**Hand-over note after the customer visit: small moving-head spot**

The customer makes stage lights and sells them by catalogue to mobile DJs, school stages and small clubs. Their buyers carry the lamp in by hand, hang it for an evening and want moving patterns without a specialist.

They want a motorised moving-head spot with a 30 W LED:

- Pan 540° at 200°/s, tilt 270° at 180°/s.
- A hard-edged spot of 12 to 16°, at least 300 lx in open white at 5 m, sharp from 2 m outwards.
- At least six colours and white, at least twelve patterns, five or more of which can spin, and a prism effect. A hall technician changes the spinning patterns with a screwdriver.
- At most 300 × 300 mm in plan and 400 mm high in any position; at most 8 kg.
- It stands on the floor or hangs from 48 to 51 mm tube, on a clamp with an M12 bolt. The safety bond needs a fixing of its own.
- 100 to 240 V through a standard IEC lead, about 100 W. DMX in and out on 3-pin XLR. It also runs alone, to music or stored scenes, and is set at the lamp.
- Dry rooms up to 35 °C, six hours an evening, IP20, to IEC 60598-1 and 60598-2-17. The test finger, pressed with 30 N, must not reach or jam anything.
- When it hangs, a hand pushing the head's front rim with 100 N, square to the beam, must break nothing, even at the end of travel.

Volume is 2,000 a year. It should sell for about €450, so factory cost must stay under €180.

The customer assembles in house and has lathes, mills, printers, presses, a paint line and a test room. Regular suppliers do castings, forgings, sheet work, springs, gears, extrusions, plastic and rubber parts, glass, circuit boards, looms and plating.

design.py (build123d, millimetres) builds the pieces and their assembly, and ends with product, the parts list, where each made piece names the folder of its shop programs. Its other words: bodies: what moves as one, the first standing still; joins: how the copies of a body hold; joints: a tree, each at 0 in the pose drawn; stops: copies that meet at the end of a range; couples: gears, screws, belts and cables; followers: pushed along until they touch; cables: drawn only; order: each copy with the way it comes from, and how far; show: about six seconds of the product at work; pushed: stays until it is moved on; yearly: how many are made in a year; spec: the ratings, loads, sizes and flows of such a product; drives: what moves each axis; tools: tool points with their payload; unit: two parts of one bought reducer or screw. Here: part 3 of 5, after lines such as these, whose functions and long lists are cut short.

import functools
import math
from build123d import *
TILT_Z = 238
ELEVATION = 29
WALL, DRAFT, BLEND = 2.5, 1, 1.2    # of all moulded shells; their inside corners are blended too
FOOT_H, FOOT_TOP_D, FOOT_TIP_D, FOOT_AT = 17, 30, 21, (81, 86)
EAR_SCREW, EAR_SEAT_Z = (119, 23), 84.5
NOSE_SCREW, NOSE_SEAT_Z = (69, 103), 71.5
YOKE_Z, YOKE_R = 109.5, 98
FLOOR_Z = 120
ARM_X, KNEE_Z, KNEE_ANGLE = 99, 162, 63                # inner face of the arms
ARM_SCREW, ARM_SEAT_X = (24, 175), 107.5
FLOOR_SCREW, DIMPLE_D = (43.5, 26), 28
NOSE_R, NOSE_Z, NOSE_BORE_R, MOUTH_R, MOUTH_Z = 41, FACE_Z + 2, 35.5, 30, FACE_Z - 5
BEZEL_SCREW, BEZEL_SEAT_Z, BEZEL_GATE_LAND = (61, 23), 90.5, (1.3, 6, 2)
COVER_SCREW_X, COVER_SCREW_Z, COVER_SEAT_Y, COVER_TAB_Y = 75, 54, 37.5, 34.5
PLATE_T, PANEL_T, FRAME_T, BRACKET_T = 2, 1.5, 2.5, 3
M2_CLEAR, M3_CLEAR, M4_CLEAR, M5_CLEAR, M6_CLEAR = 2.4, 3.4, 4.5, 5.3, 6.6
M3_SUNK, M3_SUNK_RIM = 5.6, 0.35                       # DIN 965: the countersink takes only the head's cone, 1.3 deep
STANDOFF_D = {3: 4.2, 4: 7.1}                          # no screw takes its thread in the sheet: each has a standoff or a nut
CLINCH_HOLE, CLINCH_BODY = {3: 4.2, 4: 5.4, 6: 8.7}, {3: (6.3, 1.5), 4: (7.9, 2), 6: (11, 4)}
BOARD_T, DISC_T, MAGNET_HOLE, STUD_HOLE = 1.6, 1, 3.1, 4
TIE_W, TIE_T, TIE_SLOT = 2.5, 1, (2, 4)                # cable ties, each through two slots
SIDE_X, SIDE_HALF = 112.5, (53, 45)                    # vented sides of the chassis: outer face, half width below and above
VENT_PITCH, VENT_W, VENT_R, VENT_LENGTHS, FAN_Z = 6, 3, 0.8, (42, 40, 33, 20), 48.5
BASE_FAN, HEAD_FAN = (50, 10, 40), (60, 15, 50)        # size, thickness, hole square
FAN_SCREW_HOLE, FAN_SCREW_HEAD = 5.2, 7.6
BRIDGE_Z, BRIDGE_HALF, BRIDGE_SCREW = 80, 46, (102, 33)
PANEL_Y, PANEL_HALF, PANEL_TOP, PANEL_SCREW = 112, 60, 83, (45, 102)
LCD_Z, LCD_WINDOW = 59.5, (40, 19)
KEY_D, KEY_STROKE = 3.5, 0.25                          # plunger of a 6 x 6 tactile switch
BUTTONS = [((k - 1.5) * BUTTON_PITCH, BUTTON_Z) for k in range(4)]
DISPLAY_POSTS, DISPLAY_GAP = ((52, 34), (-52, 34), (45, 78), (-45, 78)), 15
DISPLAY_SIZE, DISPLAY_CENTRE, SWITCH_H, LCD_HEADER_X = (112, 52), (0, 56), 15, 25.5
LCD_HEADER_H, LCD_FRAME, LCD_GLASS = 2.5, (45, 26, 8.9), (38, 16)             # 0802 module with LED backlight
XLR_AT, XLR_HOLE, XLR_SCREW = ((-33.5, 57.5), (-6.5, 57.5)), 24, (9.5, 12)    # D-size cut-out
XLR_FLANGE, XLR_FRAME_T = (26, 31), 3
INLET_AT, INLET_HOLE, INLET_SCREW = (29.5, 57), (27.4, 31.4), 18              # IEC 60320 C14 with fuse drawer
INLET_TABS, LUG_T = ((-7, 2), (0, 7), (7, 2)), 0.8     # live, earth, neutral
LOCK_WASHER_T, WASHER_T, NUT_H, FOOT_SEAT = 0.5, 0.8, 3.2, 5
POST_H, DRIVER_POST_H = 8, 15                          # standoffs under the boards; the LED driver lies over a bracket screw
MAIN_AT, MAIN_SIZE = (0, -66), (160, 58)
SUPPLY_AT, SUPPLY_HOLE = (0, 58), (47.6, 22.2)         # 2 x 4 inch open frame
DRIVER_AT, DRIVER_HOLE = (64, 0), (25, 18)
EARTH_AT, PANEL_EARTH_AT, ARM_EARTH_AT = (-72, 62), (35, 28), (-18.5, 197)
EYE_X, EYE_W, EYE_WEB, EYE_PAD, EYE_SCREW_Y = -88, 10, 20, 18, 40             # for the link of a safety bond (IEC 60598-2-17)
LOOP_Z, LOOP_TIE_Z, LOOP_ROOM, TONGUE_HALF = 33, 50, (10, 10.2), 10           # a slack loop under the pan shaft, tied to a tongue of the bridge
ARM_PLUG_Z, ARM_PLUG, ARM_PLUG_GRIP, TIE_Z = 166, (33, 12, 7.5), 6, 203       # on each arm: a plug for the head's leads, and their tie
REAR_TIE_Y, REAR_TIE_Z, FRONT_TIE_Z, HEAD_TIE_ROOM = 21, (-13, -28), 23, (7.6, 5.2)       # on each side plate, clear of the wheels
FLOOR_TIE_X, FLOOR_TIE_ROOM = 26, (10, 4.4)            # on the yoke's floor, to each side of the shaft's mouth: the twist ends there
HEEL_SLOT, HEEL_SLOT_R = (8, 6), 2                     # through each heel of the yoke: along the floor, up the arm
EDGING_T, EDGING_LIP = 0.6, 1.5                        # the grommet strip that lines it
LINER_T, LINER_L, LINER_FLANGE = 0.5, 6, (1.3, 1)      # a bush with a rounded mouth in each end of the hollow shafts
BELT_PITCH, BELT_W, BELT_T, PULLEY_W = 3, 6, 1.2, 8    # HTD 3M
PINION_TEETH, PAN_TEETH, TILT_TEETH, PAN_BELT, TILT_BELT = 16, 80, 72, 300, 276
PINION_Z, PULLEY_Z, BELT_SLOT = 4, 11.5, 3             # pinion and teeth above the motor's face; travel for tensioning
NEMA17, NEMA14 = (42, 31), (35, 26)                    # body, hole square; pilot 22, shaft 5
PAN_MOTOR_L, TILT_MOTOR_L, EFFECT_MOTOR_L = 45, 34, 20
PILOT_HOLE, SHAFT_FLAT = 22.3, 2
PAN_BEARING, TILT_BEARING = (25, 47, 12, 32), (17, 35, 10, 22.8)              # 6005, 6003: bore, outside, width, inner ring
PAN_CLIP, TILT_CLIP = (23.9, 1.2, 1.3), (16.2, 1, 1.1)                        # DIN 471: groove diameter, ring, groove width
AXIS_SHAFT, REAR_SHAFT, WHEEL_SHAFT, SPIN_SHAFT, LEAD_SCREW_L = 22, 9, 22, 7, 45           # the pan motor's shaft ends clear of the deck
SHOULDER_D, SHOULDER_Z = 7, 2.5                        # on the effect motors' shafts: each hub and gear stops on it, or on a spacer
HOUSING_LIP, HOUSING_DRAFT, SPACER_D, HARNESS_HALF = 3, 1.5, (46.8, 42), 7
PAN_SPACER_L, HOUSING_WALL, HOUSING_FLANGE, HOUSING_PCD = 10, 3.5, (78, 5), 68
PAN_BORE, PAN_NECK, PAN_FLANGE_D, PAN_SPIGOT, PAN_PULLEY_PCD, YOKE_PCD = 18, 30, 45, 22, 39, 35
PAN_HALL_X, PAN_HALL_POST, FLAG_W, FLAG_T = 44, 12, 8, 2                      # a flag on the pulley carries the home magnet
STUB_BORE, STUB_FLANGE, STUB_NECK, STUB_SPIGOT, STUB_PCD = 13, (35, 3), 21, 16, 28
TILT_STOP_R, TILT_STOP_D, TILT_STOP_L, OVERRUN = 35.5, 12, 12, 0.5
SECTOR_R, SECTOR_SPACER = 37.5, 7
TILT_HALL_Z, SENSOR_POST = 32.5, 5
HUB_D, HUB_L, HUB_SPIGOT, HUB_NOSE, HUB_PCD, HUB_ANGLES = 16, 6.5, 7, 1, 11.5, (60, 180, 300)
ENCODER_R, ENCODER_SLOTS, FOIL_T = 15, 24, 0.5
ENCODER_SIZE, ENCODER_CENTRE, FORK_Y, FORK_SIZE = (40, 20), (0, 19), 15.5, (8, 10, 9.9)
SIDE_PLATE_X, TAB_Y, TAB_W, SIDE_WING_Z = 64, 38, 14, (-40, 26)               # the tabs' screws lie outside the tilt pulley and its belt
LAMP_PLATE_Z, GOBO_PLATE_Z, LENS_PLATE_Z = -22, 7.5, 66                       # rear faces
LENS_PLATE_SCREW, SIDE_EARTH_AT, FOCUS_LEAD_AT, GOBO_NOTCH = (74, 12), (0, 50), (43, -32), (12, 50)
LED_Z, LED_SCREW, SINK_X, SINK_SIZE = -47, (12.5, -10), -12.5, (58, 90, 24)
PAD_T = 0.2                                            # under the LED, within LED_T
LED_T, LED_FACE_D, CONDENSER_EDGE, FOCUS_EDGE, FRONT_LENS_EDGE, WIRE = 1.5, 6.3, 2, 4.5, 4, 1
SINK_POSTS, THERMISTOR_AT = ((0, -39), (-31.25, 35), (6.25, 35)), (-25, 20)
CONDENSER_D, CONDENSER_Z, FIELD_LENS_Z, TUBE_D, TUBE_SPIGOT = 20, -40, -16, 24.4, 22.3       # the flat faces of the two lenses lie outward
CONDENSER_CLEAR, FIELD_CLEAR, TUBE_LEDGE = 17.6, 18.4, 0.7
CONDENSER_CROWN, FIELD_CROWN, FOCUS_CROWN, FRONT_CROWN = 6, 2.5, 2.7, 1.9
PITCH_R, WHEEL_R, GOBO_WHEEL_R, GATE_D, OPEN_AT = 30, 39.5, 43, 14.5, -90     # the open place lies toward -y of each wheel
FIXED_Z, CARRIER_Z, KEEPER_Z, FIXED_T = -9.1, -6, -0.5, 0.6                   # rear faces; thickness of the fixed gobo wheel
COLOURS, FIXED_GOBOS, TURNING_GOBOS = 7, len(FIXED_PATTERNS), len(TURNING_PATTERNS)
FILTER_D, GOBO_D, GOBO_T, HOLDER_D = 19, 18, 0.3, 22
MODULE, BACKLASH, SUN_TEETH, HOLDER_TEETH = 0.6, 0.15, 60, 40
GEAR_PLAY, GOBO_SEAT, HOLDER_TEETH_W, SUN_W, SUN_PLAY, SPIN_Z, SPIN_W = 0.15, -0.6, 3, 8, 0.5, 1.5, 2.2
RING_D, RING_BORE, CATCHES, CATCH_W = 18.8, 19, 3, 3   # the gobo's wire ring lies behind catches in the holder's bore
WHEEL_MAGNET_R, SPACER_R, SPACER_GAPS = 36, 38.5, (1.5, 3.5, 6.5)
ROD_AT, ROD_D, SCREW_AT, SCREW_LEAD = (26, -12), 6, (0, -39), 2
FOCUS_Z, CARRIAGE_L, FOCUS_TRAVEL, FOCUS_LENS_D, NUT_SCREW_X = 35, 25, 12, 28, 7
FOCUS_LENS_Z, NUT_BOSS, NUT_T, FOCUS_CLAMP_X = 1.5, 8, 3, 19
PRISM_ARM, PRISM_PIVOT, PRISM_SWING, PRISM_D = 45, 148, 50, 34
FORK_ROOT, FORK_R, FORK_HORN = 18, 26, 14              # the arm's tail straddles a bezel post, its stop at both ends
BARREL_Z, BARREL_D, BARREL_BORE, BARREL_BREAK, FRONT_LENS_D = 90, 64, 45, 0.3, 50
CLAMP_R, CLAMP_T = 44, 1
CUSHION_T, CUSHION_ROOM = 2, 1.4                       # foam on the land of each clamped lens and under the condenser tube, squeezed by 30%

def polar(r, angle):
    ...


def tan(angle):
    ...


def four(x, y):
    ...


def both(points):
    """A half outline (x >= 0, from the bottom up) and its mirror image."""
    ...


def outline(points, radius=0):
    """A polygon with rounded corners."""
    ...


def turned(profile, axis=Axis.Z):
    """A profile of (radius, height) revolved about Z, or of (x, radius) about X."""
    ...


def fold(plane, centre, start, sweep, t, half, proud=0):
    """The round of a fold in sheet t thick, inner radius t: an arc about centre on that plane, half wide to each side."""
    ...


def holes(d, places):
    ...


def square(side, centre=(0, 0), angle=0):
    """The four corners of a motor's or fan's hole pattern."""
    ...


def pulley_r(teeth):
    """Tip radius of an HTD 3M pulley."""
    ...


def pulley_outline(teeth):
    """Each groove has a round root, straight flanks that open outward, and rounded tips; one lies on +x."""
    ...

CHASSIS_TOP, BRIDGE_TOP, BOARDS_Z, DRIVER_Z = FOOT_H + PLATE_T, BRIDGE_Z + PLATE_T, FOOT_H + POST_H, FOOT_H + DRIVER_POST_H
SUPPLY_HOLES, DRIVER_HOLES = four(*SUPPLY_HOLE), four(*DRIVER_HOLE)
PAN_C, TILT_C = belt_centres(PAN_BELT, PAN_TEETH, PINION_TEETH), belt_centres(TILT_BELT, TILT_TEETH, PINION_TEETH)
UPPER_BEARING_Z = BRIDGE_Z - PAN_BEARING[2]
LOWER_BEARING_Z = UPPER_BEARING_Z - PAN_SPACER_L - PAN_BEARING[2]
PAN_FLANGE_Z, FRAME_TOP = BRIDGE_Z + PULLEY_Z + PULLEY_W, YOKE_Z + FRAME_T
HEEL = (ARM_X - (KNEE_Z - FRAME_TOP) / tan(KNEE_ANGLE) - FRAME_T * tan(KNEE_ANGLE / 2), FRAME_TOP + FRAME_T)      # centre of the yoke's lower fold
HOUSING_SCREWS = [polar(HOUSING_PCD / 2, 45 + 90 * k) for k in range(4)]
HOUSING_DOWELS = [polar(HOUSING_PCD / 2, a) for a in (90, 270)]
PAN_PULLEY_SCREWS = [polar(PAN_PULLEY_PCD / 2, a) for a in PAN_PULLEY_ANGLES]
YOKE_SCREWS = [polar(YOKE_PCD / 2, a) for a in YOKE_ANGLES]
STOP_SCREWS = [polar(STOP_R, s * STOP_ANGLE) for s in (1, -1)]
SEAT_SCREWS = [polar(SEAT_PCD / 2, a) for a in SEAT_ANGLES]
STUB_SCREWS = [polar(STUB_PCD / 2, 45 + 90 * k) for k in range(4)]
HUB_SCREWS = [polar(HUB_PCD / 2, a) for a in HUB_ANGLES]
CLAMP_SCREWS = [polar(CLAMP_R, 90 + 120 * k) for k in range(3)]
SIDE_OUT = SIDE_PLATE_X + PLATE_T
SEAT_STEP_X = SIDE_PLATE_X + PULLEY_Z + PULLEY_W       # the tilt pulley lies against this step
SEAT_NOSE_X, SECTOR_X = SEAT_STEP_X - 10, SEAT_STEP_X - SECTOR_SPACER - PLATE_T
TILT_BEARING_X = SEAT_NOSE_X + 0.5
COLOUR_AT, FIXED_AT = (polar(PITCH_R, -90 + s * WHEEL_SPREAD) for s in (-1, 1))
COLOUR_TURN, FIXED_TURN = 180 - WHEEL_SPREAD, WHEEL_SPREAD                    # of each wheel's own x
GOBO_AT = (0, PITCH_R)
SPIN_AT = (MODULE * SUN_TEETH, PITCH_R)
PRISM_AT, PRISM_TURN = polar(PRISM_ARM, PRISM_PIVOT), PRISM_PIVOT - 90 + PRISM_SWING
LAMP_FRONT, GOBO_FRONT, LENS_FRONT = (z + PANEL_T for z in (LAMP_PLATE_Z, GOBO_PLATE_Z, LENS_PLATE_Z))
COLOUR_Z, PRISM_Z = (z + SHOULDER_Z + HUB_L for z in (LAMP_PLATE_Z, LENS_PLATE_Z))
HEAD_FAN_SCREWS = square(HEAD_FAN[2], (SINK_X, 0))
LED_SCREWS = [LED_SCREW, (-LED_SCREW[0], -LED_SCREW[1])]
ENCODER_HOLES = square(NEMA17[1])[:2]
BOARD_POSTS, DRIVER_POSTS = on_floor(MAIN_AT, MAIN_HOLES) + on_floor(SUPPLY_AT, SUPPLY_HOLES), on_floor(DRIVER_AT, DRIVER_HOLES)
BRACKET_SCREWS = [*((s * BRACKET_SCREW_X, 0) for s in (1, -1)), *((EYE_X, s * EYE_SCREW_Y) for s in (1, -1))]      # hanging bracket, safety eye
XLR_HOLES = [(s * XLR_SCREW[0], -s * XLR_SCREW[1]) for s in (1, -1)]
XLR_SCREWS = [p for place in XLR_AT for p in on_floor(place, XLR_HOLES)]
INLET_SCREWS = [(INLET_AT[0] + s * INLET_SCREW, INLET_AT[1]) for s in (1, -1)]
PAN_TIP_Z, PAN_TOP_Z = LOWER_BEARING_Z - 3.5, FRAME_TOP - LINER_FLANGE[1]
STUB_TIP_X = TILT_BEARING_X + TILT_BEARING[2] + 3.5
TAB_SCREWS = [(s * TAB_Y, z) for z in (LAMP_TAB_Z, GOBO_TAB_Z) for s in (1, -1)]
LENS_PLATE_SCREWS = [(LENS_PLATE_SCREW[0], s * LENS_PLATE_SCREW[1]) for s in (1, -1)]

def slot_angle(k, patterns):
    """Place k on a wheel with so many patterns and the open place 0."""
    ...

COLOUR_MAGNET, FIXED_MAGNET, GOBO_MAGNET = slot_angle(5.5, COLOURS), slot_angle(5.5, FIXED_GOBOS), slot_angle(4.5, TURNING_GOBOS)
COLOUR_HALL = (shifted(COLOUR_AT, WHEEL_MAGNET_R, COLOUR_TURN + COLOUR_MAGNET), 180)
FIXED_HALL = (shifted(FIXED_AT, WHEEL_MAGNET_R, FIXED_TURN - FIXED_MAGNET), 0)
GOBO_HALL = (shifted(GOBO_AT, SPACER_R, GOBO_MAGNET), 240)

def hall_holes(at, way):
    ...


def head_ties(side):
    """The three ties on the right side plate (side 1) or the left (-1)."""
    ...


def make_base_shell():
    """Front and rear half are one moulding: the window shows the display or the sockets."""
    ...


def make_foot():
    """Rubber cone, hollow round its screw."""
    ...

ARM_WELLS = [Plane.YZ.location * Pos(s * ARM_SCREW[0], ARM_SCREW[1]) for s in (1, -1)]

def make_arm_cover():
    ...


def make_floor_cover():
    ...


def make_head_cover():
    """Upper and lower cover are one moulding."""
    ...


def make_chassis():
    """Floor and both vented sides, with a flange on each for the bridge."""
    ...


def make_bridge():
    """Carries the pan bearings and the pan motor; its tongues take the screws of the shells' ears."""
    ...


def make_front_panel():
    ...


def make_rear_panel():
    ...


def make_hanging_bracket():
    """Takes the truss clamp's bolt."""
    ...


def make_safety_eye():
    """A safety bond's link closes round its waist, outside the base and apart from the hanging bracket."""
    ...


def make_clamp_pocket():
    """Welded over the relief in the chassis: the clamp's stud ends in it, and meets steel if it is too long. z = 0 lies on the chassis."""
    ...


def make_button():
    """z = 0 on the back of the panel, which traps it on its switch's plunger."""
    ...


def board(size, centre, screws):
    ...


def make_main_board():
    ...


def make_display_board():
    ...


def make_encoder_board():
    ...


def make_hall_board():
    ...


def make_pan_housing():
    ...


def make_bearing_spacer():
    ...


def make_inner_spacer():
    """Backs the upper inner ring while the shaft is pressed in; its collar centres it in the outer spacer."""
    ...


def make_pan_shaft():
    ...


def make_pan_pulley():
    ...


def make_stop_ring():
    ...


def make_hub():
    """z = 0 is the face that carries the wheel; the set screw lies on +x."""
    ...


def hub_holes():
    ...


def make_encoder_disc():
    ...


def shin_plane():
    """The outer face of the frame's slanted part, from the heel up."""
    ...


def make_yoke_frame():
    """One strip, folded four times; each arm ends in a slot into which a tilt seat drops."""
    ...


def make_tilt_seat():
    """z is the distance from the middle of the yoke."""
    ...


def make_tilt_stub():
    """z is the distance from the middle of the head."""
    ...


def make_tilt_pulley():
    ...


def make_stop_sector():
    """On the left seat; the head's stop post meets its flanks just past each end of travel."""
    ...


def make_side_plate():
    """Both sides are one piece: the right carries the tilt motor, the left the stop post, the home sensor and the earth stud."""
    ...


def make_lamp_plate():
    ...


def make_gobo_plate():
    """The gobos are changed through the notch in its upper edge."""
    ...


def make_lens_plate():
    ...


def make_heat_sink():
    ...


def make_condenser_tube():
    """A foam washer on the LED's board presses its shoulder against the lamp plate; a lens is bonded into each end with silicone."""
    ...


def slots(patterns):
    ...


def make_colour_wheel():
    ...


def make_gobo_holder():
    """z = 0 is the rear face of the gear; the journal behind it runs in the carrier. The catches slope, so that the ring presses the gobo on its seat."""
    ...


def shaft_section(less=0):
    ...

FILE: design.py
def make_prism_arm():
    post = Vector(-BEZEL_SCREW[0], BEZEL_SCREW[1]) - Vector(PRISM_AT)
    middle, half = math.degrees(math.atan2(post.Y, post.X)) - PRISM_TURN, math.degrees(math.asin((STANDOFF_D[4] / 2 + 0.02) / post.length))
    first, last = middle - half, middle + PRISM_SWING + half
    wedge = lambda more: outline([(0, 0), polar(2 * FORK_R, first - more), polar(2 * FORK_R, last + more)])
    with BuildPart() as arm:
        with BuildSketch():
            Circle(FORK_R)
            add(wedge(0), mode=Mode.SUBTRACT)
            Circle(FORK_ROOT)
            add(wedge(FORK_HORN), mode=Mode.INTERSECT)
            Circle(HUB_D / 2 + 1.5)
            Rectangle(12, PRISM_ARM, align=(Align.CENTER, Align.MAX))
            add(holes(PRISM_D + 4, [(0, -PRISM_ARM)]))
            add(holes(PRISM_D - 4, [(0, -PRISM_ARM)]), mode=Mode.SUBTRACT)
            add(hub_holes(), mode=Mode.SUBTRACT)
        extrude(amount=PANEL_T)
    return arm.part


def make_lens_barrel():
    outer, bore, seat, spigot = BARREL_D / 2, BARREL_BORE / 2, FRONT_LENS_D / 2 + 0.1, MOUTH_R - 0.1
    shoulder = BARREL_Z + FRONT_LENS_EDGE + CUSHION_ROOM
    return turned([(seat + 0.4, BARREL_Z), (outer, BARREL_Z), (outer, MOUTH_Z), (spigot, MOUTH_Z), (spigot, MOUTH_Z + 0.6), (spigot - 0.3, MOUTH_Z + 0.9),
                   (bore + BARREL_BREAK, MOUTH_Z + 0.9), (bore, MOUTH_Z + 0.9 - BARREL_BREAK), (bore, shoulder), (seat, shoulder), (seat, BARREL_Z + 0.4)])


def make_lens_clamp():
    with BuildPart() as clamp:
        with BuildSketch():
            Circle(BARREL_D / 2)
            with PolarLocations(CLAMP_R / 2, 3, 90):
                SlotCenterToCenter(CLAMP_R, 10)
            Circle(BARREL_BORE / 2 + 0.5, mode=Mode.SUBTRACT)
            add(holes(M3_CLEAR, CLAMP_SCREWS), mode=Mode.SUBTRACT)
        extrude(amount=CLAMP_T)
    return clamp.part


# ================================================================ bought parts
PAN_HEADS = {2: (4, 1.6), 2.2: (4.2, 1.8), 2.9: (5.5, 2.4), 3: (5.6, 2.4), 4: (8, 3.1)}


def cross_recess(size, top):
    with BuildPart() as recess:
        with Locations((0, 0, top)):
            for angle in (0, 90):
                Box(size, size / 5, size * 0.8, rotation=(0, 0, angle))
    return recess.part


@functools.cache
def pan_screw(d, length):
    """ISO 7045, and the tapping screws."""
    head, high = PAN_HEADS[d]
    with BuildPart() as screw:
        add(turned([(0, -length), (0.38 * d, -length), (d / 2, 0.12 * d - length), (d / 2, 0), (head / 2, 0), (head / 2, 0.45 * high), (0.43 * head, 0.78 * high), (0.29 * head, high), (0, high)]))
        add(cross_recess(0.55 * head, high), mode=Mode.SUBTRACT)
    return screw.part


def socket_screw(d, length, head, key):
    """head: the (radius, height) corners above the shank; none on a set screw."""
    top = head[-1][1] if head else 0
    with BuildPart() as screw:
        add(turned([(0, -length), (0.38 * d, -length), (d / 2, 0.12 * d - length), (d / 2, 0), *head, (0, top)]))
        with BuildSketch(Plane.XY.offset(top)):
            RegularPolygon(key / 2, 6, major_radius=False)
        extrude(amount=-d / 2, mode=Mode.SUBTRACT)
    return screw.part


@functools.cache
def cap_screw(d, length):
    """ISO 4762."""
    head, key = {3: (5.5, 2.5), 4: (7, 3), 5: (8.5, 4)}[d]
    return socket_screw(d, length, [(head / 2, 0), (head / 2, 0.9 * d), (head / 2 - 0.1 * d, d)], key)


@functools.cache
def sunk_screw(d, length, head, rim=0):
    """Its cone ends at z = 0."""
    tip = rim - length
    with BuildPart() as screw:
        add(turned([(0, tip), (0.38 * d, tip), (d / 2, 0.2 * d + tip), (d / 2, (d - head) / 2), *((head / 2, z) for z in sorted({0, rim})), (0, rim)]))
        add(cross_recess(0.55 * head, rim), mode=Mode.SUBTRACT)
    return screw.part


def ring(outer, inner, z0, z1):
    return turned([(inner / 2, z0), (outer / 2, z0), (outer / 2, z1), (inner / 2, z1)])


def standoff(d, length):
    return ring(STANDOFF_D[d], d, 0, length)


@functools.cache
def clinch_nut(d):
    shank, (body, high) = CLINCH_HOLE[d] / 2, CLINCH_BODY[d]
    return turned([(d / 2, -0.9), (shank, -0.9), (shank, 0), (body / 2, 0), (body / 2, high), (d / 2, high)])


def weld_nut():
    with BuildPart() as nut:
        Box(7, 7, 3.5, align=(Align.CENTER, Align.CENTER, Align.MIN))
        Hole(2, 3.5)
    return nut.part


def lock_nut(flats, d):
    """With a nylon insert."""
    with BuildPart() as nut:
        add(hexagon(flats, d, 0.8 * d))
        add(ring(flats - 0.4, d, 0.8 * d, d + 1))
    return nut.part


def hexagon(flats, d, length, stud=0):
    """A nut, or a pillar that is tapped above and has a stud or a tapped hole below."""
    with BuildPart() as part:
        with BuildSketch():
            RegularPolygon(flats / 2, 6, major_radius=False)
        extrude(amount=length)
        with Locations((0, 0, length)):
            Hole(d / 2, min(length, 9))
        if stud:
            add(ring(d, 0, -stud, 0))
        else:
            Hole(d / 2, 9)
    return part.part


def bearing_ring(sizes, outer):
    bore, outside, width, split = sizes
    return ring(outside, split + 0.4, 0, width) if outer else ring(split, bore, 0, width)


def circlip(groove, thick, wide):
    with BuildPart() as clip:
        with BuildSketch():
            with Locations((-0.4, 0)):
                Circle(groove / 2 + wide - 0.4)
            Circle(groove / 2, mode=Mode.SUBTRACT)
            Rectangle(groove, 2.5, align=(Align.MIN, Align.CENTER), mode=Mode.SUBTRACT)
        extrude(amount=thick)
    return clip.part


def wire_ring():
    """As it sits behind its catches; it lies on z = 0."""
    with BuildPart() as part:
        with BuildSketch(Plane.XZ):
            with Locations(((RING_D - WIRE) / 2, WIRE / 2)):
                Circle(WIRE / 2)
        revolve(axis=Axis.Z, revolution_arc=335)
    return part.part


def stator(frame, length, rear_holes=False, neck=5):
    """A hybrid stepper's case behind its face at z = 0, with its plug on +y."""
    size, pitch = frame
    with BuildPart() as case:
        for z0, z1, corner in ((-length, 6 - length, 3.5), (6 - length, -6, 5.5), (-6, 0, 3.5)):
            with BuildSketch(Plane.XY.offset(z0)) as section:
                Rectangle(size, size)
                chamfer(section.vertices(), corner)
            extrude(amount=z1 - z0)
        add(ring(22, 0, 0, 2))
        with Locations((0, size / 2, 4 - length)):
            Box(12, 10, 5)
        add(turned([(0, -length), (2.55, -length), (2.55, 3 - length), (10.1, 3 - length), (10.1, -3), (neck / 2 + 0.05, -3), (neck / 2 + 0.05, 2), (0, 2)]), mode=Mode.SUBTRACT)
        with Locations(*square(pitch)):
            Hole(1.5, 5.5)
        if rear_holes:
            with Locations(*((x, y, -length) for x, y in ENCODER_HOLES)):
                Hole(1.5, 5.5)
    return case.part


def rotor(length, shaft, rear=0, flat=True, neck=5):
    """With a flat toward +x on each shaft end."""
    with BuildPart() as part:
        add(turned([(0, -length), (2.5, -length), (2.5, 3.05 - length), (10, 3.05 - length), (10, -3.05), (neck / 2, -3.05), (neck / 2, SHOULDER_Z), (0, SHOULDER_Z)]))
        for z, run in ((SHOULDER_Z, shaft - SHOULDER_Z), (-length, -rear)):
            if run:
                with BuildSketch(Plane.XY.offset(z)):
                    add(shaft_section()) if flat else Circle(2.5)
                extrude(amount=run)
    return part.part


def pinion():
    """HTD 3M, flanged, bore 5; the set screw lies on +x."""
    teeth = PULLEY_Z - PINION_Z
    with BuildPart() as part:
        add(ring(13, 0, 0, HUB_L))
        for z in (teeth - 1, teeth + 7.5):
            add(ring(18, 0, z, z + 1))
        with BuildSketch(Plane.XY.offset(teeth)):
            add(pulley_outline(PINION_TEETH))
        extrude(amount=7.5)
        Hole(2.51, 20)
        with BuildSketch(Plane.YZ):
            add(holes(3, [(0, HUB_L / 2)]))
        extrude(amount=8, mode=Mode.SUBTRACT)
    return part.part


def belt(teeth, centres):
    lean = math.degrees(math.acos((pulley_r(teeth) - pulley_r(PINION_TEETH)) / centres))
    with BuildPart() as part:
        with BuildSketch():
            for more, mode in ((BELT_T, Mode.ADD), (0, Mode.SUBTRACT)):
                big, small = pulley_r(teeth) + more, pulley_r(PINION_TEETH) + more
                with BuildLine():
                    large = CenterArc((0, 0), big, lean, 360 - 2 * lean)
                    little = CenterArc((centres, 0), small, -lean, 2 * lean)
                    Line(large @ 1, little @ 0)
                    Line(little @ 1, large @ 0)
                make_face(mode=mode)
        extrude(amount=BELT_W)
    return part.part


def fan(size, thick, pitch, hole):
    with BuildPart() as part:
        with BuildSketch():
            RectangleRounded(size, size, 4)
            Circle(size / 2 - 1.5, mode=Mode.SUBTRACT)
            add(holes(hole, square(pitch)), mode=Mode.SUBTRACT)
        extrude(amount=thick)
        add(ring(0.44 * size, 0, 0, thick - 0.5))
        for angle in (0, 90):
            Box(size - 1, 2.5, 1.5, rotation=(0, 0, angle), align=(Align.CENTER, Align.CENTER, Align.MIN))
        with PolarLocations(0.32 * size, 7):
            with Locations(Pos(0, 0, thick / 2 + 0.7) * Rot(35, 0, 0)):
                Box(0.25 * size, 1.05 * thick, 0.8)
    return part.part


def module(size, screws, blocks):
    """A bought circuit with its larger parts, each (x, y, length, width, height)."""
    with BuildPart() as part:
        add(board(size, (0, 0), screws))
        for x, y, length, width, high in blocks:
            with Locations((x, y, BOARD_T)):
                if width:
                    Box(length, width, high, align=(Align.CENTER, Align.CENTER, Align.MIN))
                else:
                    Cylinder(length / 2, high, align=(Align.CENTER, Align.CENTER, Align.MIN))
    return part.part


def power_supply():
    return module((101.6, 50.8), SUPPLY_HOLES, [(6, 0, 26, 28, 24), (-19, 10, 18, 0, 27), (-20, -13, 16, 14, 18), (-33, 0, 3, 36, 25), (24, 0, 3, 40, 25),
                                                (33, 10, 10, 0, 20), (33, -4, 10, 0, 20), (-45, 0, 8, 16, 10), (45, 0, 8, 16, 10)])


def led_driver():
    return module((58, 44), DRIVER_HOLES, [(0, 4, 16, 0, 14), (-15, 6, 10, 0, 16), (15, 6, 10, 0, 16), (0, 17, 30, 3, 18), (-10, -16, 10, 6, 8), (10, -16, 10, 6, 8)])


def lcd():
    """8 x 2 module on its logic header and its backlight header; z = 0 is the display board's face."""
    frame = LCD_HEADER_H + BOARD_T
    with BuildPart() as part:
        for x, z, size in ((-LCD_HEADER_X, 0, (5, 18, LCD_HEADER_H)), (LCD_HEADER_X, 0, (2.5, 5, LCD_HEADER_H)), (0, LCD_HEADER_H, (58, 32, BOARD_T)), (0, frame, LCD_FRAME)):
            with Locations((x, 0, z)):
                Box(*size, align=(Align.CENTER, Align.CENTER, Align.MIN))
        with Locations((0, 0, frame + LCD_FRAME[2])):
            Box(*LCD_GLASS, 1, mode=Mode.SUBTRACT)
    return part.part


def tact_switch():
    with BuildPart() as part:
        Box(6, 6, 3.5, align=(Align.CENTER, Align.CENTER, Align.MIN))
        add(ring(KEY_D + 0.1, 0, 2 - KEY_STROKE, 3.5), mode=Mode.SUBTRACT)
    return part.part


def optical_fork():
    """Its slot opens toward -y."""
    with BuildPart() as part:
        Box(*FORK_SIZE, align=(Align.CENTER, Align.CENTER, Align.MIN))
        with Locations((0, -4.5, HUB_L + 0.75 - BOARD_T)):
            Box(10, 10, 3, mode=Mode.SUBTRACT)
    return part.part


def xlr_frame():
    """D-size, with two tapped holes; it lies behind the panel."""
    with BuildPart() as part:
        with BuildSketch():
            RectangleRounded(*XLR_FLANGE, 3.5)
            Circle(XLR_HOLE / 2, mode=Mode.SUBTRACT)
            add(holes(3, XLR_HOLES), mode=Mode.SUBTRACT)
        extrude(amount=-XLR_FRAME_T)
    return part.part


def xlr(male):
    """D-size panel socket; z = 0 is the panel's face."""
    with BuildPart() as part:
        with BuildSketch():
            RectangleRounded(*XLR_FLANGE, 3.5)
            add(holes(3.2, XLR_HOLES), mode=Mode.SUBTRACT)
        extrude(amount=2)
        add(ring(23.6, 0, -19, 0))
        add(ring(19.4, 0 if male else 15.8, -14, 2), mode=Mode.SUBTRACT)
        with Locations(*(polar(4.1, a) for a in (0, 180, 270))):
            add(ring(2.4, 0, -14, -2 if male else 2), mode=Mode.ADD if male else Mode.SUBTRACT)
            add(ring(2, 0, -23, -19))
    return part.part


def mains_inlet():
    with BuildPart() as part:
        with BuildSketch():
            add(outline(both([(14, -17), (22.5, -3), (22.5, 3), (14, 17)]), 2))
            add(holes(3.2, [(s * INLET_SCREW, 0) for s in (1, -1)]), mode=Mode.SUBTRACT)
        extrude(amount=2.5)
        with BuildSketch():
            RectangleRounded(INLET_HOLE[0] - 0.4, INLET_HOLE[1] - 0.4, 2)
        extrude(amount=-18)
        with BuildSketch(Plane.XY.offset(2.5)):
            add(outline(both([(12, -3), (12, 8), (7, 13)])))
        extrude(amount=-17, mode=Mode.SUBTRACT)
        with Locations((0, -10, 2.5)):                                    # fuse drawer
            Box(22, 8, 1.6, mode=Mode.SUBTRACT)
        with Locations(*((x, y, -12.5) for x, y in INLET_TABS)):
            Box(2, 4, 23)
    return part.part


def ring_lug(d):
    """Crimped; its barrel runs along +x."""
    with BuildPart() as part:
        with BuildSketch():
            Circle(d + 0.2)
            Rectangle(12, 3.4, align=(Align.MIN, Align.CENTER))
            Circle(d / 2 + 0.15, mode=Mode.SUBTRACT)
        extrude(amount=LUG_T)
        with Locations((9, 0, 1.7)):
            Box(6, 3.4, 3.4)
    return part.part


def led_land(z0, z1):
    with BuildPart() as part:
        with BuildSketch(Plane.XY.offset(z0)):
            RectangleRounded(32, 28, 2)
            add(holes(3.2, LED_SCREWS), mode=Mode.SUBTRACT)
        extrude(amount=z1 - z0)
    return part.part


def cob_led():
    with BuildPart() as part:
        add(led_land(PAD_T, LED_T))
        add(ring(LED_FACE_D, 0, LED_T, LED_T + 0.8))
    return part.part

def lens(d, clear, edge, crown):
    """Plano-convex with a flat land, standing on z = 0."""
    with BuildPart() as part:
        with BuildSketch(Plane.XZ):
            with BuildLine():
                Polyline((0, edge + crown), (0, 0), (d / 2, 0), (d / 2, edge), (clear / 2, edge))
                RadiusArc((clear / 2, edge), (0, edge + crown), -(clear ** 2 / 8 / crown + crown / 2))
            make_face()
        revolve(axis=Axis.Z)
    return part.part


def prism():
    with BuildPart() as part:
        add(ring(PRISM_D, 0, 0, 6))
        for k in range(3):
            split(bisect_by=Plane((0, 0, 5.9), z_dir=(*polar(tan(12), 120 * k), 1)), keep=Keep.BOTTOM)
    return part.part


def guide_rod():
    length = LENS_PLATE_Z - GOBO_FRONT
    return turned([(0, 8), (1.5, 8), (1.5, 0), (ROD_D / 2, 0), (ROD_D / 2, length), (1.5, length), (1.5, length - 8), (0, length - 8)])


def lead_nut():
    """z = 0 is the face of its flange."""
    with BuildPart() as part:
        with BuildSketch():
            SlotOverall(2 * NUT_SCREW_X + 6, 10)
            add(holes(M2_CLEAR, [(s * NUT_SCREW_X, 0) for s in (1, -1)]), mode=Mode.SUBTRACT)
        extrude(amount=-NUT_T)
        add(ring(8, 0, 0, 7))
        Hole(2.52, 10)
    return part.part


@functools.cache
def liner(bore):
    """Its flange lies on the shaft's end at z = 0."""
    outer, inner, (wide, high) = bore / 2 - 0.025, bore / 2 - LINER_T, LINER_FLANGE
    with BuildPart() as bush:
        add(turned([(inner, -LINER_L), (outer, -LINER_L), (outer, 0), (bore / 2 + wide, 0), (bore / 2 + wide, high), (inner, high)]))
        fillet(bush.edges().filter_by(GeomType.CIRCLE).group_by(Axis.Z)[-1].sort_by(SortBy.RADIUS)[0], high)
    return bush.part


def harness_holder(low, high):
    """A strap round the harness, which runs along y between those heights; it stands on a block."""
    with BuildPart() as part:
        Box(12.4, TIE_W, high + TIE_T, align=(Align.CENTER, Align.CENTER, Align.MIN))
        Box(12.4, 12.4, low, align=(Align.CENTER, Align.CENTER, Align.MIN))
        with Locations((0, 0, (low + high) / 2)):
            Box(10.4, 20, high - low, mode=Mode.SUBTRACT)
    return part.part


@functools.cache
def cable_tie(wide, deep, t=PLATE_T, beside=False):
    """Round a plate and the leads behind it, which run along y; its lock lies on the plate's face at z = 0, or beside the leads."""
    with BuildPart() as tie:
        with BuildSketch(Plane.XZ):
            with Locations((0, -(t + deep) / 2)):
                RectangleRounded(wide + 2 * TIE_T, t + deep + 2 * TIE_T, TIE_T)
                Rectangle(wide, t + deep, mode=Mode.SUBTRACT)
        extrude(amount=TIE_W / 2, both=True)
        with Locations(Pos(wide / 2, 0, 2.25 - t - deep - 0.5) * Rot(0, 90, 0) if beside else Pos()):
            Box(4.5, 4.5, 3.5, align=(Align.CENTER, Align.CENTER, Align.MIN))
    return tie.part


def heel_patch(margin, proud):
    """The slot in the right heel, wider by margin and standing proud of both faces of the frame."""
    half, floor = HARNESS_HALF + margin, Plane((HEEL[0], 0, YOKE_Z), x_dir=(0, 1, 0), z_dir=(0, 0, 1))
    with BuildPart() as patch:
        for plane, length in zip((floor, shin_plane()), HEEL_SLOT):
            with BuildSketch(plane.offset(-proud)):
                RectangleRounded(2 * half, 2 * (length + margin), HEEL_SLOT_R + margin)
                split(bisect_by=Plane.ZX)
            extrude(amount=FRAME_T + 2 * proud)
        add(fold(Plane.XZ, HEEL, -90, KNEE_ANGLE, FRAME_T, half, proud))
    return patch.part


def heel_grommet():
    """A U-section strip, as it lies round the slot."""
    with BuildPart() as strip:
        add(heel_patch(EDGING_LIP, EDGING_T))
        add(heel_patch(EDGING_LIP + 1, 0), mode=Mode.SUBTRACT)
        add(heel_patch(0, 0))
        add(heel_patch(-EDGING_T, EDGING_T + 1), mode=Mode.SUBTRACT)
    return strip.part


def arm_plug(less=0):
    """It enters its socket along -y; a rib keys it."""
    wide, long, high = ARM_PLUG
    with BuildPart() as plug:
        with Locations((0, long - ARM_PLUG_GRIP, high / 2)):
            Box(wide - 2 - less, long - 1, high - 2 - less, align=(Align.CENTER, Align.MIN, Align.CENTER))
            with Locations((0, 0, high / 2 - 1)):
                Box(3, long - 1, 1, align=(Align.CENTER, Align.MIN, Align.CENTER))
    return plug.part


def arm_socket():
    with BuildPart() as shroud:
        Box(*ARM_PLUG, align=(Align.CENTER, Align.MIN, Align.MIN))
        add(arm_plug(0.04), mode=Mode.SUBTRACT)                           # the friction lock grips the plug
    return shroud.part


# ================================================================ places
FLIP = Rot(180, 0, 0)
ACROSS = Plane.YZ.location
SIDES = (Rot(0, 0, 0), Rot(0, 0, 180))                                        # right and left; front and rear
HEAD = Pos(0, 0, TILT_Z) * Rot(90 - ELEVATION, 0, 0)
SEATS = [side * Pos(0, 0, TILT_Z) * ACROSS for side in SIDES]
STUBS = [HEAD * side * ACROSS for side in SIDES]
PANELS = [side * Plane.XZ.offset(PANEL_Y).location for side in SIDES]
DISPLAY = PANELS[0] * Pos(0, 0, -DISPLAY_GAP - BOARD_T)
MAIN, SUPPLY, DRIVER = Pos(*MAIN_AT, BOARDS_Z), Pos(*SUPPLY_AT, BOARDS_Z), Pos(*DRIVER_AT, DRIVER_Z)
ARM_PLUGS = [side * ACROSS * Pos(0, ARM_PLUG_Z, ARM_X + FRAME_T) for side in SIDES]
BASE_FAN_PLACE = Pos(SIDE_X - PLATE_T, 0, FAN_Z) * ACROSS * FLIP


def at(frame, points, z=0, turn=Location()):
    return [frame * Pos(x, y, z) * turn for x, y in points]


def spun(angle):
    return Rot(0, 0, angle)


# motors: the middle of the face, shaft along +z, plug toward +y
PAN_MOTOR = Pos(-PAN_C, 0, BRIDGE_Z) * spun(180)
TILT_MOTOR = HEAD * Pos(SIDE_PLATE_X, 0, -TILT_C) * Rot(0, 90, 0)
COLOUR_MOTOR = HEAD * Pos(*COLOUR_AT, LAMP_PLATE_Z) * spun(COLOUR_TURN - 90)
FIXED_MOTOR = HEAD * Pos(*FIXED_AT, LAMP_PLATE_Z) * spun(FIXED_TURN - 90)
GOBO_MOTOR = HEAD * Pos(*GOBO_AT, GOBO_FRONT) * spun(180) * FLIP
SPIN_MOTOR = HEAD * Pos(*SPIN_AT, GOBO_FRONT) * FLIP
FOCUS_MOTOR = HEAD * Pos(*SCREW_AT, LENS_FRONT) * spun(90) * FLIP
PRISM_MOTOR = HEAD * Pos(*PRISM_AT, LENS_PLATE_Z) * spun(180)
AXIS_MOTORS = (PAN_MOTOR, TILT_MOTOR)
WHEEL_MOTORS = (COLOUR_MOTOR, FIXED_MOTOR, GOBO_MOTOR, PRISM_MOTOR)
MOTOR_BACKS = [motor * Pos(0, 0, -length) * Rot(0, 180, 0) for motor, length in zip(AXIS_MOTORS, (PAN_MOTOR_L, TILT_MOTOR_L))]
SPIN_TURN = 180 / SUN_TEETH
# hubs: pan and tilt encoder, colour, fixed gobo, rotating gobo, prism
HUBS = [*(back * Pos(0, 0, HUB_L + 0.5) * spun(180) for back in MOTOR_BACKS),
        HEAD * Pos(*COLOUR_AT, COLOUR_Z) * spun(COLOUR_TURN), HEAD * Pos(*FIXED_AT, FIXED_Z + FIXED_T) * spun(FIXED_TURN) * FLIP,
        HEAD * Pos(*GOBO_AT, CARRIER_Z), HEAD * Pos(*PRISM_AT, PRISM_Z) * spun(PRISM_TURN)]
HUB_LOADS = (FOIL_T, FOIL_T, DISC_T, FIXED_T, PANEL_T, PANEL_T)                    # thickness of what each carries
COLOUR_WHEEL, FIXED_WHEEL, GOBO_WHEEL, PRISM_HUB = HUBS[2:]
WHEEL_ROTORS = (COLOUR_MOTOR * spun(90), FIXED_MOTOR * spun(90), GOBO_MOTOR * spun(180), PRISM_MOTOR * spun(PRISM_TURN - 180))
PINIONS = [motor * Pos(0, 0, PINION_Z) for motor in AXIS_MOTORS]
BELT_Z = PULLEY_Z + 0.75


def holder_place(k):
    angle = slot_angle(k, TURNING_GOBOS)
    mesh = angle + 180 - (0.5 - angle * SUN_TEETH / 360) * 360 / HOLDER_TEETH
    return GOBO_WHEEL * Pos(*polar(PITCH_R, angle), PANEL_T + GEAR_PLAY) * spun(mesh)


HOLDERS = [holder_place(k + 1) for k in range(TURNING_GOBOS)]
GOBO_SEATS = [holder * Pos(0, 0, GOBO_SEAT) for holder in HOLDERS]
FILTERS = at(COLOUR_WHEEL, slots(COLOURS)[1:], 0, FLIP)
CARRIAGE = HEAD * Pos(0, 0, FOCUS_Z)
# Hall boards: pan, tilt, colour, fixed gobo, rotating gobo
HALLS = [Pos(PAN_HALL_X, 0, BRIDGE_Z + PAN_HALL_POST), STUBS[1] * Pos(0, TILT_HALL_Z, SIDE_PLATE_X + SENSOR_POST),
         *(HEAD * Pos(*place, z) * spun(way) for (place, way), z in ((COLOUR_HALL, LAMP_FRONT), (FIXED_HALL, LAMP_PLATE_Z + SENSOR_POST))),
         HEAD * Pos(*GOBO_HALL[0], GOBO_PLATE_Z) * spun(GOBO_HALL[1]) * FLIP]
HALL_SCREWS = [p for hall in HALLS for p in at(hall, hall_holes((0, 0), 0), BOARD_T)]
MAGNETS = [Pos(PAN_HALL_X, 0, PAN_FLANGE_Z), SEATS[1] * Pos(0, TILT_HALL_Z, SECTOR_X), COLOUR_WHEEL * Pos(*polar(WHEEL_MAGNET_R, COLOUR_MAGNET), -1),
           FIXED_WHEEL * Pos(*polar(WHEEL_MAGNET_R, FIXED_MAGNET)), GOBO_WHEEL * Pos(*polar(SPACER_R, GOBO_MAGNET), KEEPER_Z - CARRIER_Z - 1)]
# earth lugs: from the inlet, under a nut of its own; to the head; to the rear panel; on the rear panel; in the head; on the left arm, from the base and to the head
EARTH_LUGS = [*(Pos(*EARTH_AT, CHASSIS_TOP + k * LUG_T + (LOCK_WASHER_T + NUT_H if k else 0)) * spun(angle) for k, angle in enumerate((90, -45, 45))),
              PANELS[1] * Pos(*PANEL_EARTH_AT, -PANEL_T) * FLIP, STUBS[1] * Pos(*SIDE_EARTH_AT, SIDE_PLATE_X) * spun(-90) * FLIP,
              *(SIDES[1] * ACROSS * Pos(*ARM_EARTH_AT, ARM_X + FRAME_T + k * LUG_T) * spun(angle) for k, angle in enumerate((-90, 60)))]
EARTH_WASHERS = [EARTH_LUGS[k] * Pos(0, 0, LUG_T) for k in (0, 2, 3, 4, 6)]
COVER_NUTS = [HEAD * side * Pos(COVER_SCREW_X, s * (COVER_TAB_Y - PLATE_T), z) * Rot(s * 90, 0, 0) for side in SIDES for s in (1, -1) for z in (COVER_SCREW_Z, -COVER_SCREW_Z)]
THERMISTOR = HEAD * Pos(*THERMISTOR_AT, LED_Z) * spun(180)
FAN_BACK_Z = LED_Z - SINK_SIZE[2] - HEAD_FAN[1]
WORLD = Location()

if __name__ == "__main__":
    m2x4, m3x5, m3x6, m3x8, m4x8 = pan_screw(2, 4), pan_screw(3, 5), pan_screw(3, 6), pan_screw(3, 8), pan_screw(4, 8)
    sunk_m3x6 = sunk_screw(3, 6, M3_SUNK, M3_SUNK_RIM)
    base_shell, arm_cover, head_cover, foot, button = make_base_shell(), make_arm_cover(), make_head_cover(), make_foot(), make_button()
    side_plate, tilt_seat, tilt_stub, hub, gobo_holder = make_side_plate(), make_tilt_seat(), make_tilt_stub(), make_hub(), make_gobo_holder()
    encoder_disc, encoder_board, hall_board, drive_pinion = make_encoder_disc(), make_encoder_board(), make_hall_board(), pinion()
    effect_case, wheel_rotor, filter_glass = stator(NEMA14, EFFECT_MOTOR_L, neck=SHOULDER_D), rotor(EFFECT_MOTOR_L, WHEEL_SHAFT, neck=SHOULDER_D), ring(FILTER_D, 0, 0, 1.1)
    hub_lock, pinion_lock = socket_screw(3, 5, [], 1.5), socket_screw(3, 4, [], 1.5)
    magnet, lug = ring(3, 0, 0, 2), ring_lug(4)
    assembly = Compound(children=[
        WORLD * make_chassis(),  # Chassis-1
        *[p * foot for p in at(WORLD, four(*FOOT_AT))],  # Foot
        *[p * clinch_nut(4) for p in at(WORLD, four(*FOOT_AT), CHASSIS_TOP)],  # Foot nut
        *[p * ring(9, 4.3, 0, WASHER_T) for p in at(WORLD, four(*FOOT_AT), FOOT_H - FOOT_SEAT - WASHER_T)],  # Foot washer
        *[p * pan_screw(4, 10) for p in at(WORLD, four(*FOOT_AT), FOOT_H - FOOT_SEAT - WASHER_T, FLIP)],  # Foot screw
        WORLD * make_hanging_bracket(),  # Hanging bracket-1
        Pos(EYE_X, 0) * spun(90) * make_safety_eye(),  # Safety eye-1
        *[p * clinch_nut(6) for p in at(WORLD, BRACKET_SCREWS, CHASSIS_TOP)],  # Bracket nut
        *[p * socket_screw(6, 10, [(5.25, 0), (5.25, 0.6), (4.2, 2), (2.4, 3.3)], 4) for p in at(WORLD, BRACKET_SCREWS, FOOT_H - BRACKET_T, FLIP)],  # Bracket screw
        Pos(0, 0, CHASSIS_TOP) * make_clamp_pocket(),  # Clamp pocket-1
        *[p * standoff(3, POST_H) for p in at(WORLD, BOARD_POSTS, FOOT_H)],  # Board post
        *[p * standoff(3, DRIVER_POST_H) for p in at(WORLD, DRIVER_POSTS, FOOT_H)],  # Driver post
        *[p * cap_screw(3, 6) for p in at(WORLD, BOARD_POSTS, BOARDS_Z + BOARD_T) + at(DRIVER, DRIVER_HOLES, BOARD_T)],  # Board screw
        MAIN * make_main_board(),  # Main board-1
        SUPPLY * power_supply(),  # Power supply-1
        DRIVER * led_driver(),  # LED driver-1
        Pos(*EARTH_AT, FOOT_H) * ring(4, 0, 0, 12),  # Earth stud-1
        *[p * Pos(0, 0, -t) * ring(4, 0, 0, 8) for p, t in zip(EARTH_LUGS[3:], (PANEL_T, PLATE_T, FRAME_T))],  # Short earth stud
        *[p * lug for p in EARTH_LUGS],  # Earth lug
        *[p * ring(8, 4.3, 0, LOCK_WASHER_T) for p in EARTH_WASHERS],  # Earth washer
        *[p * Pos(0, 0, LOCK_WASHER_T) * hexagon(7, 4, NUT_H) for p in EARTH_WASHERS],  # Earth nut
        BASE_FAN_PLACE * fan(*BASE_FAN, 3.7),  # Base fan-1
        *[p * sunk_screw(4.8, 10, FAN_SCREW_HEAD) for p in at(ACROSS, square(BASE_FAN[2], (0, FAN_Z)), SIDE_X)],  # Base fan screw
        *[p * hexagon(7, 4, NOSE_SEAT_Z - WALL - CHASSIS_TOP) for p in at(WORLD, four(*NOSE_SCREW), CHASSIS_TOP)],  # Shell pillar
        *[p * m4x8 for p in at(WORLD, four(*NOSE_SCREW), FOOT_H, FLIP)],  # Shell pillar screw
        WORLD * make_front_panel(),  # Front panel-1
        SIDES[1] * make_rear_panel(),  # Rear panel-1
        *[p * clinch_nut(3) for p in at(WORLD, four(*PANEL_SCREW), CHASSIS_TOP + PANEL_T)],  # Panel nut
        *[p * ring(6, 3.2, 0, LOCK_WASHER_T) for p in at(WORLD, four(*PANEL_SCREW), FOOT_H, FLIP)],  # Panel washer
        *[p * m3x6 for p in at(WORLD, four(*PANEL_SCREW), FOOT_H - LOCK_WASHER_T, FLIP)],  # Panel screw
        *[p * standoff(3, DISPLAY_GAP) for p in at(PANELS[0], DISPLAY_POSTS, 0, FLIP)],  # Display post
        DISPLAY * make_display_board(),  # Display board-1
        *[p * m3x6 for p in at(DISPLAY, DISPLAY_POSTS, 0, FLIP)],  # Display screw
        DISPLAY * Pos(0, LCD_Z, BOARD_T) * lcd(),  # LCD-1
        *[p * tact_switch() for p in at(DISPLAY, BUTTONS, BOARD_T)],  # Key switch
        *[p * ring(KEY_D, 0, 2, SWITCH_H) for p in at(DISPLAY, BUTTONS, BOARD_T)],  # Key plunger
        *[p * button for p in at(PANELS[0], BUTTONS, -PANEL_T)],  # Button
        PANELS[1] * Pos(*XLR_AT[0]) * xlr(True),  # DMX input-1
        PANELS[1] * Pos(*XLR_AT[1]) * xlr(False),  # DMX output-1
        PANELS[1] * Pos(*INLET_AT) * mains_inlet(),  # Mains inlet-1
        *[p * m3x8 for p in at(PANELS[1], XLR_SCREWS, 2) + at(PANELS[1], INLET_SCREWS, 2.5)],  # Socket screw
        *[p * lock_nut(5.5, 3) for p in at(PANELS[1], INLET_SCREWS, -PANEL_T, FLIP)],  # Socket nut
        *[p * xlr_frame() for p in at(PANELS[1], XLR_AT, -PANEL_T)],  # Socket frame
        WORLD * make_bridge(),  # Bridge-1
        *[p * m4x8 for p in at(WORLD, four(*BRIDGE_SCREW), BRIDGE_TOP)],  # Bridge screw
        *[p * clinch_nut(4) for p in at(WORLD, four(*BRIDGE_SCREW), BRIDGE_Z - PLATE_T, FLIP)],  # Bridge nut
        *[p * weld_nut() for p in at(WORLD, four(*EAR_SCREW), BRIDGE_Z, FLIP)],  # Ear nut
        *[p * standoff(3, PAN_HALL_POST) for p in at(HALLS[0], hall_holes((0, 0), 0), -PAN_HALL_POST)],  # Bridge post
        Plane.XZ.offset(BRIDGE_HALF + 2 * PLATE_T).location * Pos(0, LOOP_TIE_Z) * cable_tie(*LOOP_ROOM),  # Loop tie-1
        *[side * base_shell for side in SIDES],  # Base shell
        *[p * m4x8 for p in at(WORLD, four(*EAR_SCREW), EAR_SEAT_Z) + at(WORLD, four(*NOSE_SCREW), NOSE_SEAT_Z)],  # Shell screw
        # pan joint
        Pos(0, 0, BRIDGE_Z) * make_pan_housing(),  # Pan housing-1
        *[p * ring(3, 0, 0, 8) for p in at(WORLD, HOUSING_DOWELS, BRIDGE_TOP - 8)],  # Housing dowel
        *[p * ring(4, 0, 0, 15) for p in at(WORLD, HOUSING_SCREWS, BRIDGE_TOP, FLIP)],  # Housing stud
        *[p * lock_nut(7, 4) for p in at(WORLD, HOUSING_SCREWS, BRIDGE_Z - HOUSING_FLANGE[1], FLIP)],  # Housing nut
        *[Pos(0, 0, z) * bearing_ring(PAN_BEARING, True) for z in (LOWER_BEARING_Z, UPPER_BEARING_Z)],  # Pan bearing outer
        *[Pos(0, 0, z) * bearing_ring(PAN_BEARING, False) for z in (LOWER_BEARING_Z, UPPER_BEARING_Z)],  # Pan bearing inner
        Pos(0, 0, UPPER_BEARING_Z - PAN_SPACER_L) * make_bearing_spacer(),  # Bearing spacer-1
        Pos(0, 0, UPPER_BEARING_Z - PAN_SPACER_L) * make_inner_spacer(),  # Inner spacer-1
        WORLD * make_pan_shaft(),  # Pan shaft-1
        *[p * liner(PAN_BORE) for p in (Pos(0, 0, PAN_TOP_Z), Pos(0, 0, PAN_TIP_Z) * FLIP)],  # Pan liner
        Pos(0, 0, LOWER_BEARING_Z - PAN_CLIP[1]) * circlip(*PAN_CLIP[:2], 3.2),  # Pan circlip-1
        Pos(0, 0, BRIDGE_Z + PULLEY_Z) * make_pan_pulley(),  # Pan pulley-1
        *[p * m3x8 for p in at(WORLD, PAN_PULLEY_SCREWS, PAN_FLANGE_Z - WALL, FLIP) + at(SEATS[0], SEAT_SCREWS, SEAT_STEP_X - WALL, FLIP)],  # Pulley screw
        Pos(0, 0, BRIDGE_Z + BELT_Z) * spun(180) * belt(PAN_TEETH, PAN_C),  # Pan belt-1
        Pos(0, 0, BRIDGE_TOP) * make_stop_ring(),  # Stop ring-1
        *[p * cap_screw(4, 5) for p in at(WORLD, STOP_SCREWS, BRIDGE_TOP)],  # Stop screw
        *[p * clinch_nut(4) for p in at(WORLD, STOP_SCREWS, BRIDGE_Z, FLIP)],  # Stop nut
        PAN_MOTOR * stator(NEMA17, PAN_MOTOR_L, True),  # Pan motor-1
        PAN_MOTOR * rotor(PAN_MOTOR_L, AXIS_SHAFT, REAR_SHAFT),  # Pan rotor-1
        # shared by pan and tilt, and by the wheels
        *[p * cap_screw(3, 6) for motor in AXIS_MOTORS for p in at(motor, square(NEMA17[1]), PLATE_T)],  # Axis motor screw
        *[p * drive_pinion for p in PINIONS],  # Pinion
        *[p * Pos(SHAFT_FLAT + 4, 0, HUB_L / 2) * Rot(0, 90, 0) * pinion_lock for p in PINIONS],  # Pinion set screw
        *[p * hub for p in HUBS],  # Hub
        *[p * Pos(SHAFT_FLAT + 5, 0, -HUB_L / 2) * Rot(0, 90, 0) * hub_lock for p in HUBS],  # Hub set screw
        *[p * m2x4 for place, t in zip(HUBS, HUB_LOADS) for p in at(place, HUB_SCREWS, t)],  # Hub screw
        *[p * encoder_disc for p in HUBS[:2]],  # Encoder disc
        *[p * encoder_board for p in MOTOR_BACKS],  # Encoder board
        *[p * Pos(0, FORK_Y, BOARD_T) * optical_fork() for p in MOTOR_BACKS],  # Optical fork
        *[p * m3x6 for back in MOTOR_BACKS for p in at(back, ENCODER_HOLES, BOARD_T)],  # Encoder screw
        *[p * hall_board for p in HALLS],  # Hall board
        *[p * m3x6 for p in HALL_SCREWS],  # Hall screw
        *[p * standoff(3, SENSOR_POST) for k in (1, 3) for p in at(HALLS[k], hall_holes((0, 0), 0), -SENSOR_POST)],  # Sensor post
        *[p * clinch_nut(3) for k in (2, 4) for p in at(HALLS[k], hall_holes((0, 0), 0), -PANEL_T, FLIP)],  # Hall nut
        *[p * magnet for p in MAGNETS],  # Magnet
        # yoke
        WORLD * make_yoke_frame(),  # Yoke frame-1
        *[p * m4x8 for p in at(WORLD, YOKE_SCREWS, FRAME_TOP)],  # Yoke screw
        *[p * standoff(4, FLOOR_Z - WALL - YOKE_Z) for p in at(WORLD, four(*FLOOR_SCREW), YOKE_Z)],  # Floor post
        *[side * Pos(FLOOR_TIE_X, 0, YOKE_Z) * spun(90) * FLIP * cable_tie(*FLOOR_TIE_ROOM, FRAME_T, True) for side in SIDES],  # Floor tie
        *[side * heel_grommet() for side in SIDES],  # Heel grommet
        WORLD * make_floor_cover(),  # Floor cover-1
        *[p * m4x8 for p in at(WORLD, four(*FLOOR_SCREW), FLOOR_Z)],  # Floor screw
        *[side * arm_cover for side in SIDES],  # Arm cover
        *[side * well * Pos(0, 0, ARM_SEAT_X) * m4x8 for side in SIDES for well in ARM_WELLS],  # Arm screw
        *[side * well * Pos(0, 0, ARM_X) * standoff(4, ARM_SEAT_X - WALL - ARM_X) for side in SIDES for well in ARM_WELLS],  # Arm post
        *[side * ACROSS * Pos(0, TIE_Z, ARM_X + FRAME_T) * harness_holder(4, 9) for side in SIDES],  # Harness tie
        *[p * arm_socket() for p in ARM_PLUGS],  # Arm socket
        *[p * arm_plug() for p in ARM_PLUGS],  # Arm plug
        # tilt joint
        *[p * tilt_seat for p in SEATS],  # Tilt seat
        *[p * m3x8 for seat in SEATS for p in at(seat, SEAT_SCREWS, ARM_X + FRAME_T)],  # Seat screw
        *[p * Pos(0, 0, TILT_BEARING_X) * bearing_ring(TILT_BEARING, True) for p in SEATS],  # Tilt bearing outer
        *[p * Pos(0, 0, TILT_BEARING_X) * bearing_ring(TILT_BEARING, False) for p in STUBS],  # Tilt bearing inner
        *[p * tilt_stub for p in STUBS],  # Tilt stub
        *[stub * p * liner(STUB_BORE) for stub in STUBS for p in (Pos(0, 0, STUB_TIP_X), Pos(0, 0, SIDE_PLATE_X) * FLIP)],  # Tilt liner
        *[p * sunk_m3x6 for stub in STUBS for p in at(stub, STUB_SCREWS, SIDE_PLATE_X, FLIP)],  # Stub screw
        *[p * Pos(0, 0, TILT_BEARING_X + TILT_BEARING[2]) * circlip(*TILT_CLIP[:2], 2.5) for p in STUBS],  # Tilt circlip
        SEATS[0] * Pos(0, 0, SEAT_STEP_X - PULLEY_W) * make_tilt_pulley(),  # Tilt pulley-1
        HEAD * Pos(SIDE_PLATE_X + BELT_Z, 0, 0) * Rot(0, 90, 0) * belt(TILT_TEETH, TILT_C),  # Tilt belt-1
        TILT_MOTOR * stator(NEMA17, TILT_MOTOR_L, True),  # Tilt motor-1
        TILT_MOTOR * rotor(TILT_MOTOR_L, AXIS_SHAFT, REAR_SHAFT),  # Tilt rotor-1
        SEATS[1] * Pos(0, 0, SECTOR_X) * make_stop_sector(),  # Stop sector-1
        *[p * ring(5, 3.2, 0, SECTOR_SPACER) for p in at(SEATS[1], SEAT_SCREWS, SECTOR_X + PLATE_T)],  # Sector spacer
        *[p * pan_screw(3, 16) for p in at(SEATS[1], SEAT_SCREWS, SECTOR_X, FLIP)],  # Sector screw
        STUBS[1] * Pos(0, -TILT_STOP_R, SIDE_OUT) * ring(TILT_STOP_D, 5, 0, TILT_STOP_L),  # Stop post-1
        STUBS[1] * Pos(0, -TILT_STOP_R, SIDE_PLATE_X) * FLIP * cap_screw(5, 10),  # Stop post screw-1
        # head frame
        *[HEAD * side * side_plate for side in SIDES],  # Side plate
        HEAD * make_lamp_plate(),  # Lamp plate-1
        HEAD * make_gobo_plate(),  # Gobo plate-1
        HEAD * make_lens_plate(),  # Lens plate-1
        *[p * m3x6 for stub in STUBS for p in at(stub, TAB_SCREWS, SIDE_OUT)],  # Tab screw
        *[p * m3x6 for p in at(HEAD, four(*LENS_PLATE_SCREW), LENS_FRONT)],  # Lens plate screw
        *[p * clinch_nut(3) for stub in STUBS for p in at(stub, TAB_SCREWS, SIDE_PLATE_X - PANEL_T, FLIP)],  # Tab nut
        *[p * clinch_nut(3) for side in SIDES for p in at(HEAD * side, LENS_PLATE_SCREWS, LENS_PLATE_Z - PLATE_T, FLIP)],  # Lens plate nut
        *[p * clinch_nut(3) for p in COVER_NUTS],  # Cover nut
        *[p * cable_tie(*HEAD_TIE_ROOM) for stub, side in zip(STUBS, (1, -1)) for p in at(stub, head_ties(side), SIDE_OUT)],  # Head tie
        # light engine
        HEAD * Pos(0, 0, LED_Z) * make_heat_sink(),  # Heat sink-1
        HEAD * Pos(0, 0, LED_Z) * led_land(0, PAD_T),  # Thermal pad-1
        HEAD * Pos(0, 0, LED_Z) * cob_led(),  # LED-1
        THERMISTOR * ring_lug(3),  # Thermistor-1
        *[p * m3x6 for p in [*at(HEAD, LED_SCREWS, LED_Z + LED_T), THERMISTOR * Pos(0, 0, LUG_T)]],  # LED screw
        *[p * hexagon(5.5, 3, LAMP_PLATE_Z - LED_Z, 6) for p in at(HEAD, SINK_POSTS, LED_Z)],  # Sink pillar
        *[p * m3x6 for p in at(HEAD, SINK_POSTS, LAMP_FRONT)],  # Pillar screw
        HEAD * Pos(SINK_X, 0, FAN_BACK_Z + HEAD_FAN[1]) * FLIP * fan(*HEAD_FAN, 3.5),  # Head fan-1

        *[p * cap_screw(3, 40) for p in at(HEAD, HEAD_FAN_SCREWS, FAN_BACK_Z, FLIP)],  # Head fan screw
        HEAD * Pos(0, 0, LED_Z + LED_T) * ring(TUBE_D, CONDENSER_D + 0.7, 0, CUSHION_T),  # Tube cushion-1
        HEAD * make_condenser_tube(),  # Condenser tube-1
        HEAD * Pos(0, 0, CONDENSER_Z) * lens(CONDENSER_D, CONDENSER_CLEAR, CONDENSER_EDGE, CONDENSER_CROWN),  # Condenser lens-1
        HEAD * Pos(0, 0, FIELD_LENS_Z) * FLIP * lens(CONDENSER_D, FIELD_CLEAR, CONDENSER_EDGE, FIELD_CROWN),  # Field lens-1
        # effects
        *[p * effect_case for p in WHEEL_MOTORS],  # Wheel motor
        *[p * wheel_rotor for p in WHEEL_ROTORS],  # Wheel rotor
        SPIN_MOTOR * effect_case,  # Spin motor-1
        SPIN_MOTOR * spun(-SPIN_TURN) * rotor(EFFECT_MOTOR_L, SPIN_SHAFT, neck=SHOULDER_D),  # Spin rotor-1
        FOCUS_MOTOR * effect_case,  # Focus motor-1
        FOCUS_MOTOR * rotor(EFFECT_MOTOR_L, LEAD_SCREW_L, flat=False, neck=SHOULDER_D),  # Lead screw-1
        *[p * m3x5 for motor in (*WHEEL_MOTORS, SPIN_MOTOR, FOCUS_MOTOR) for p in at(motor, square(NEMA14[1]), PANEL_T)],  # Effect motor screw
        COLOUR_WHEEL * make_colour_wheel(),  # Colour wheel-1
        FILTERS[0] * filter_glass,  # Red filter-1
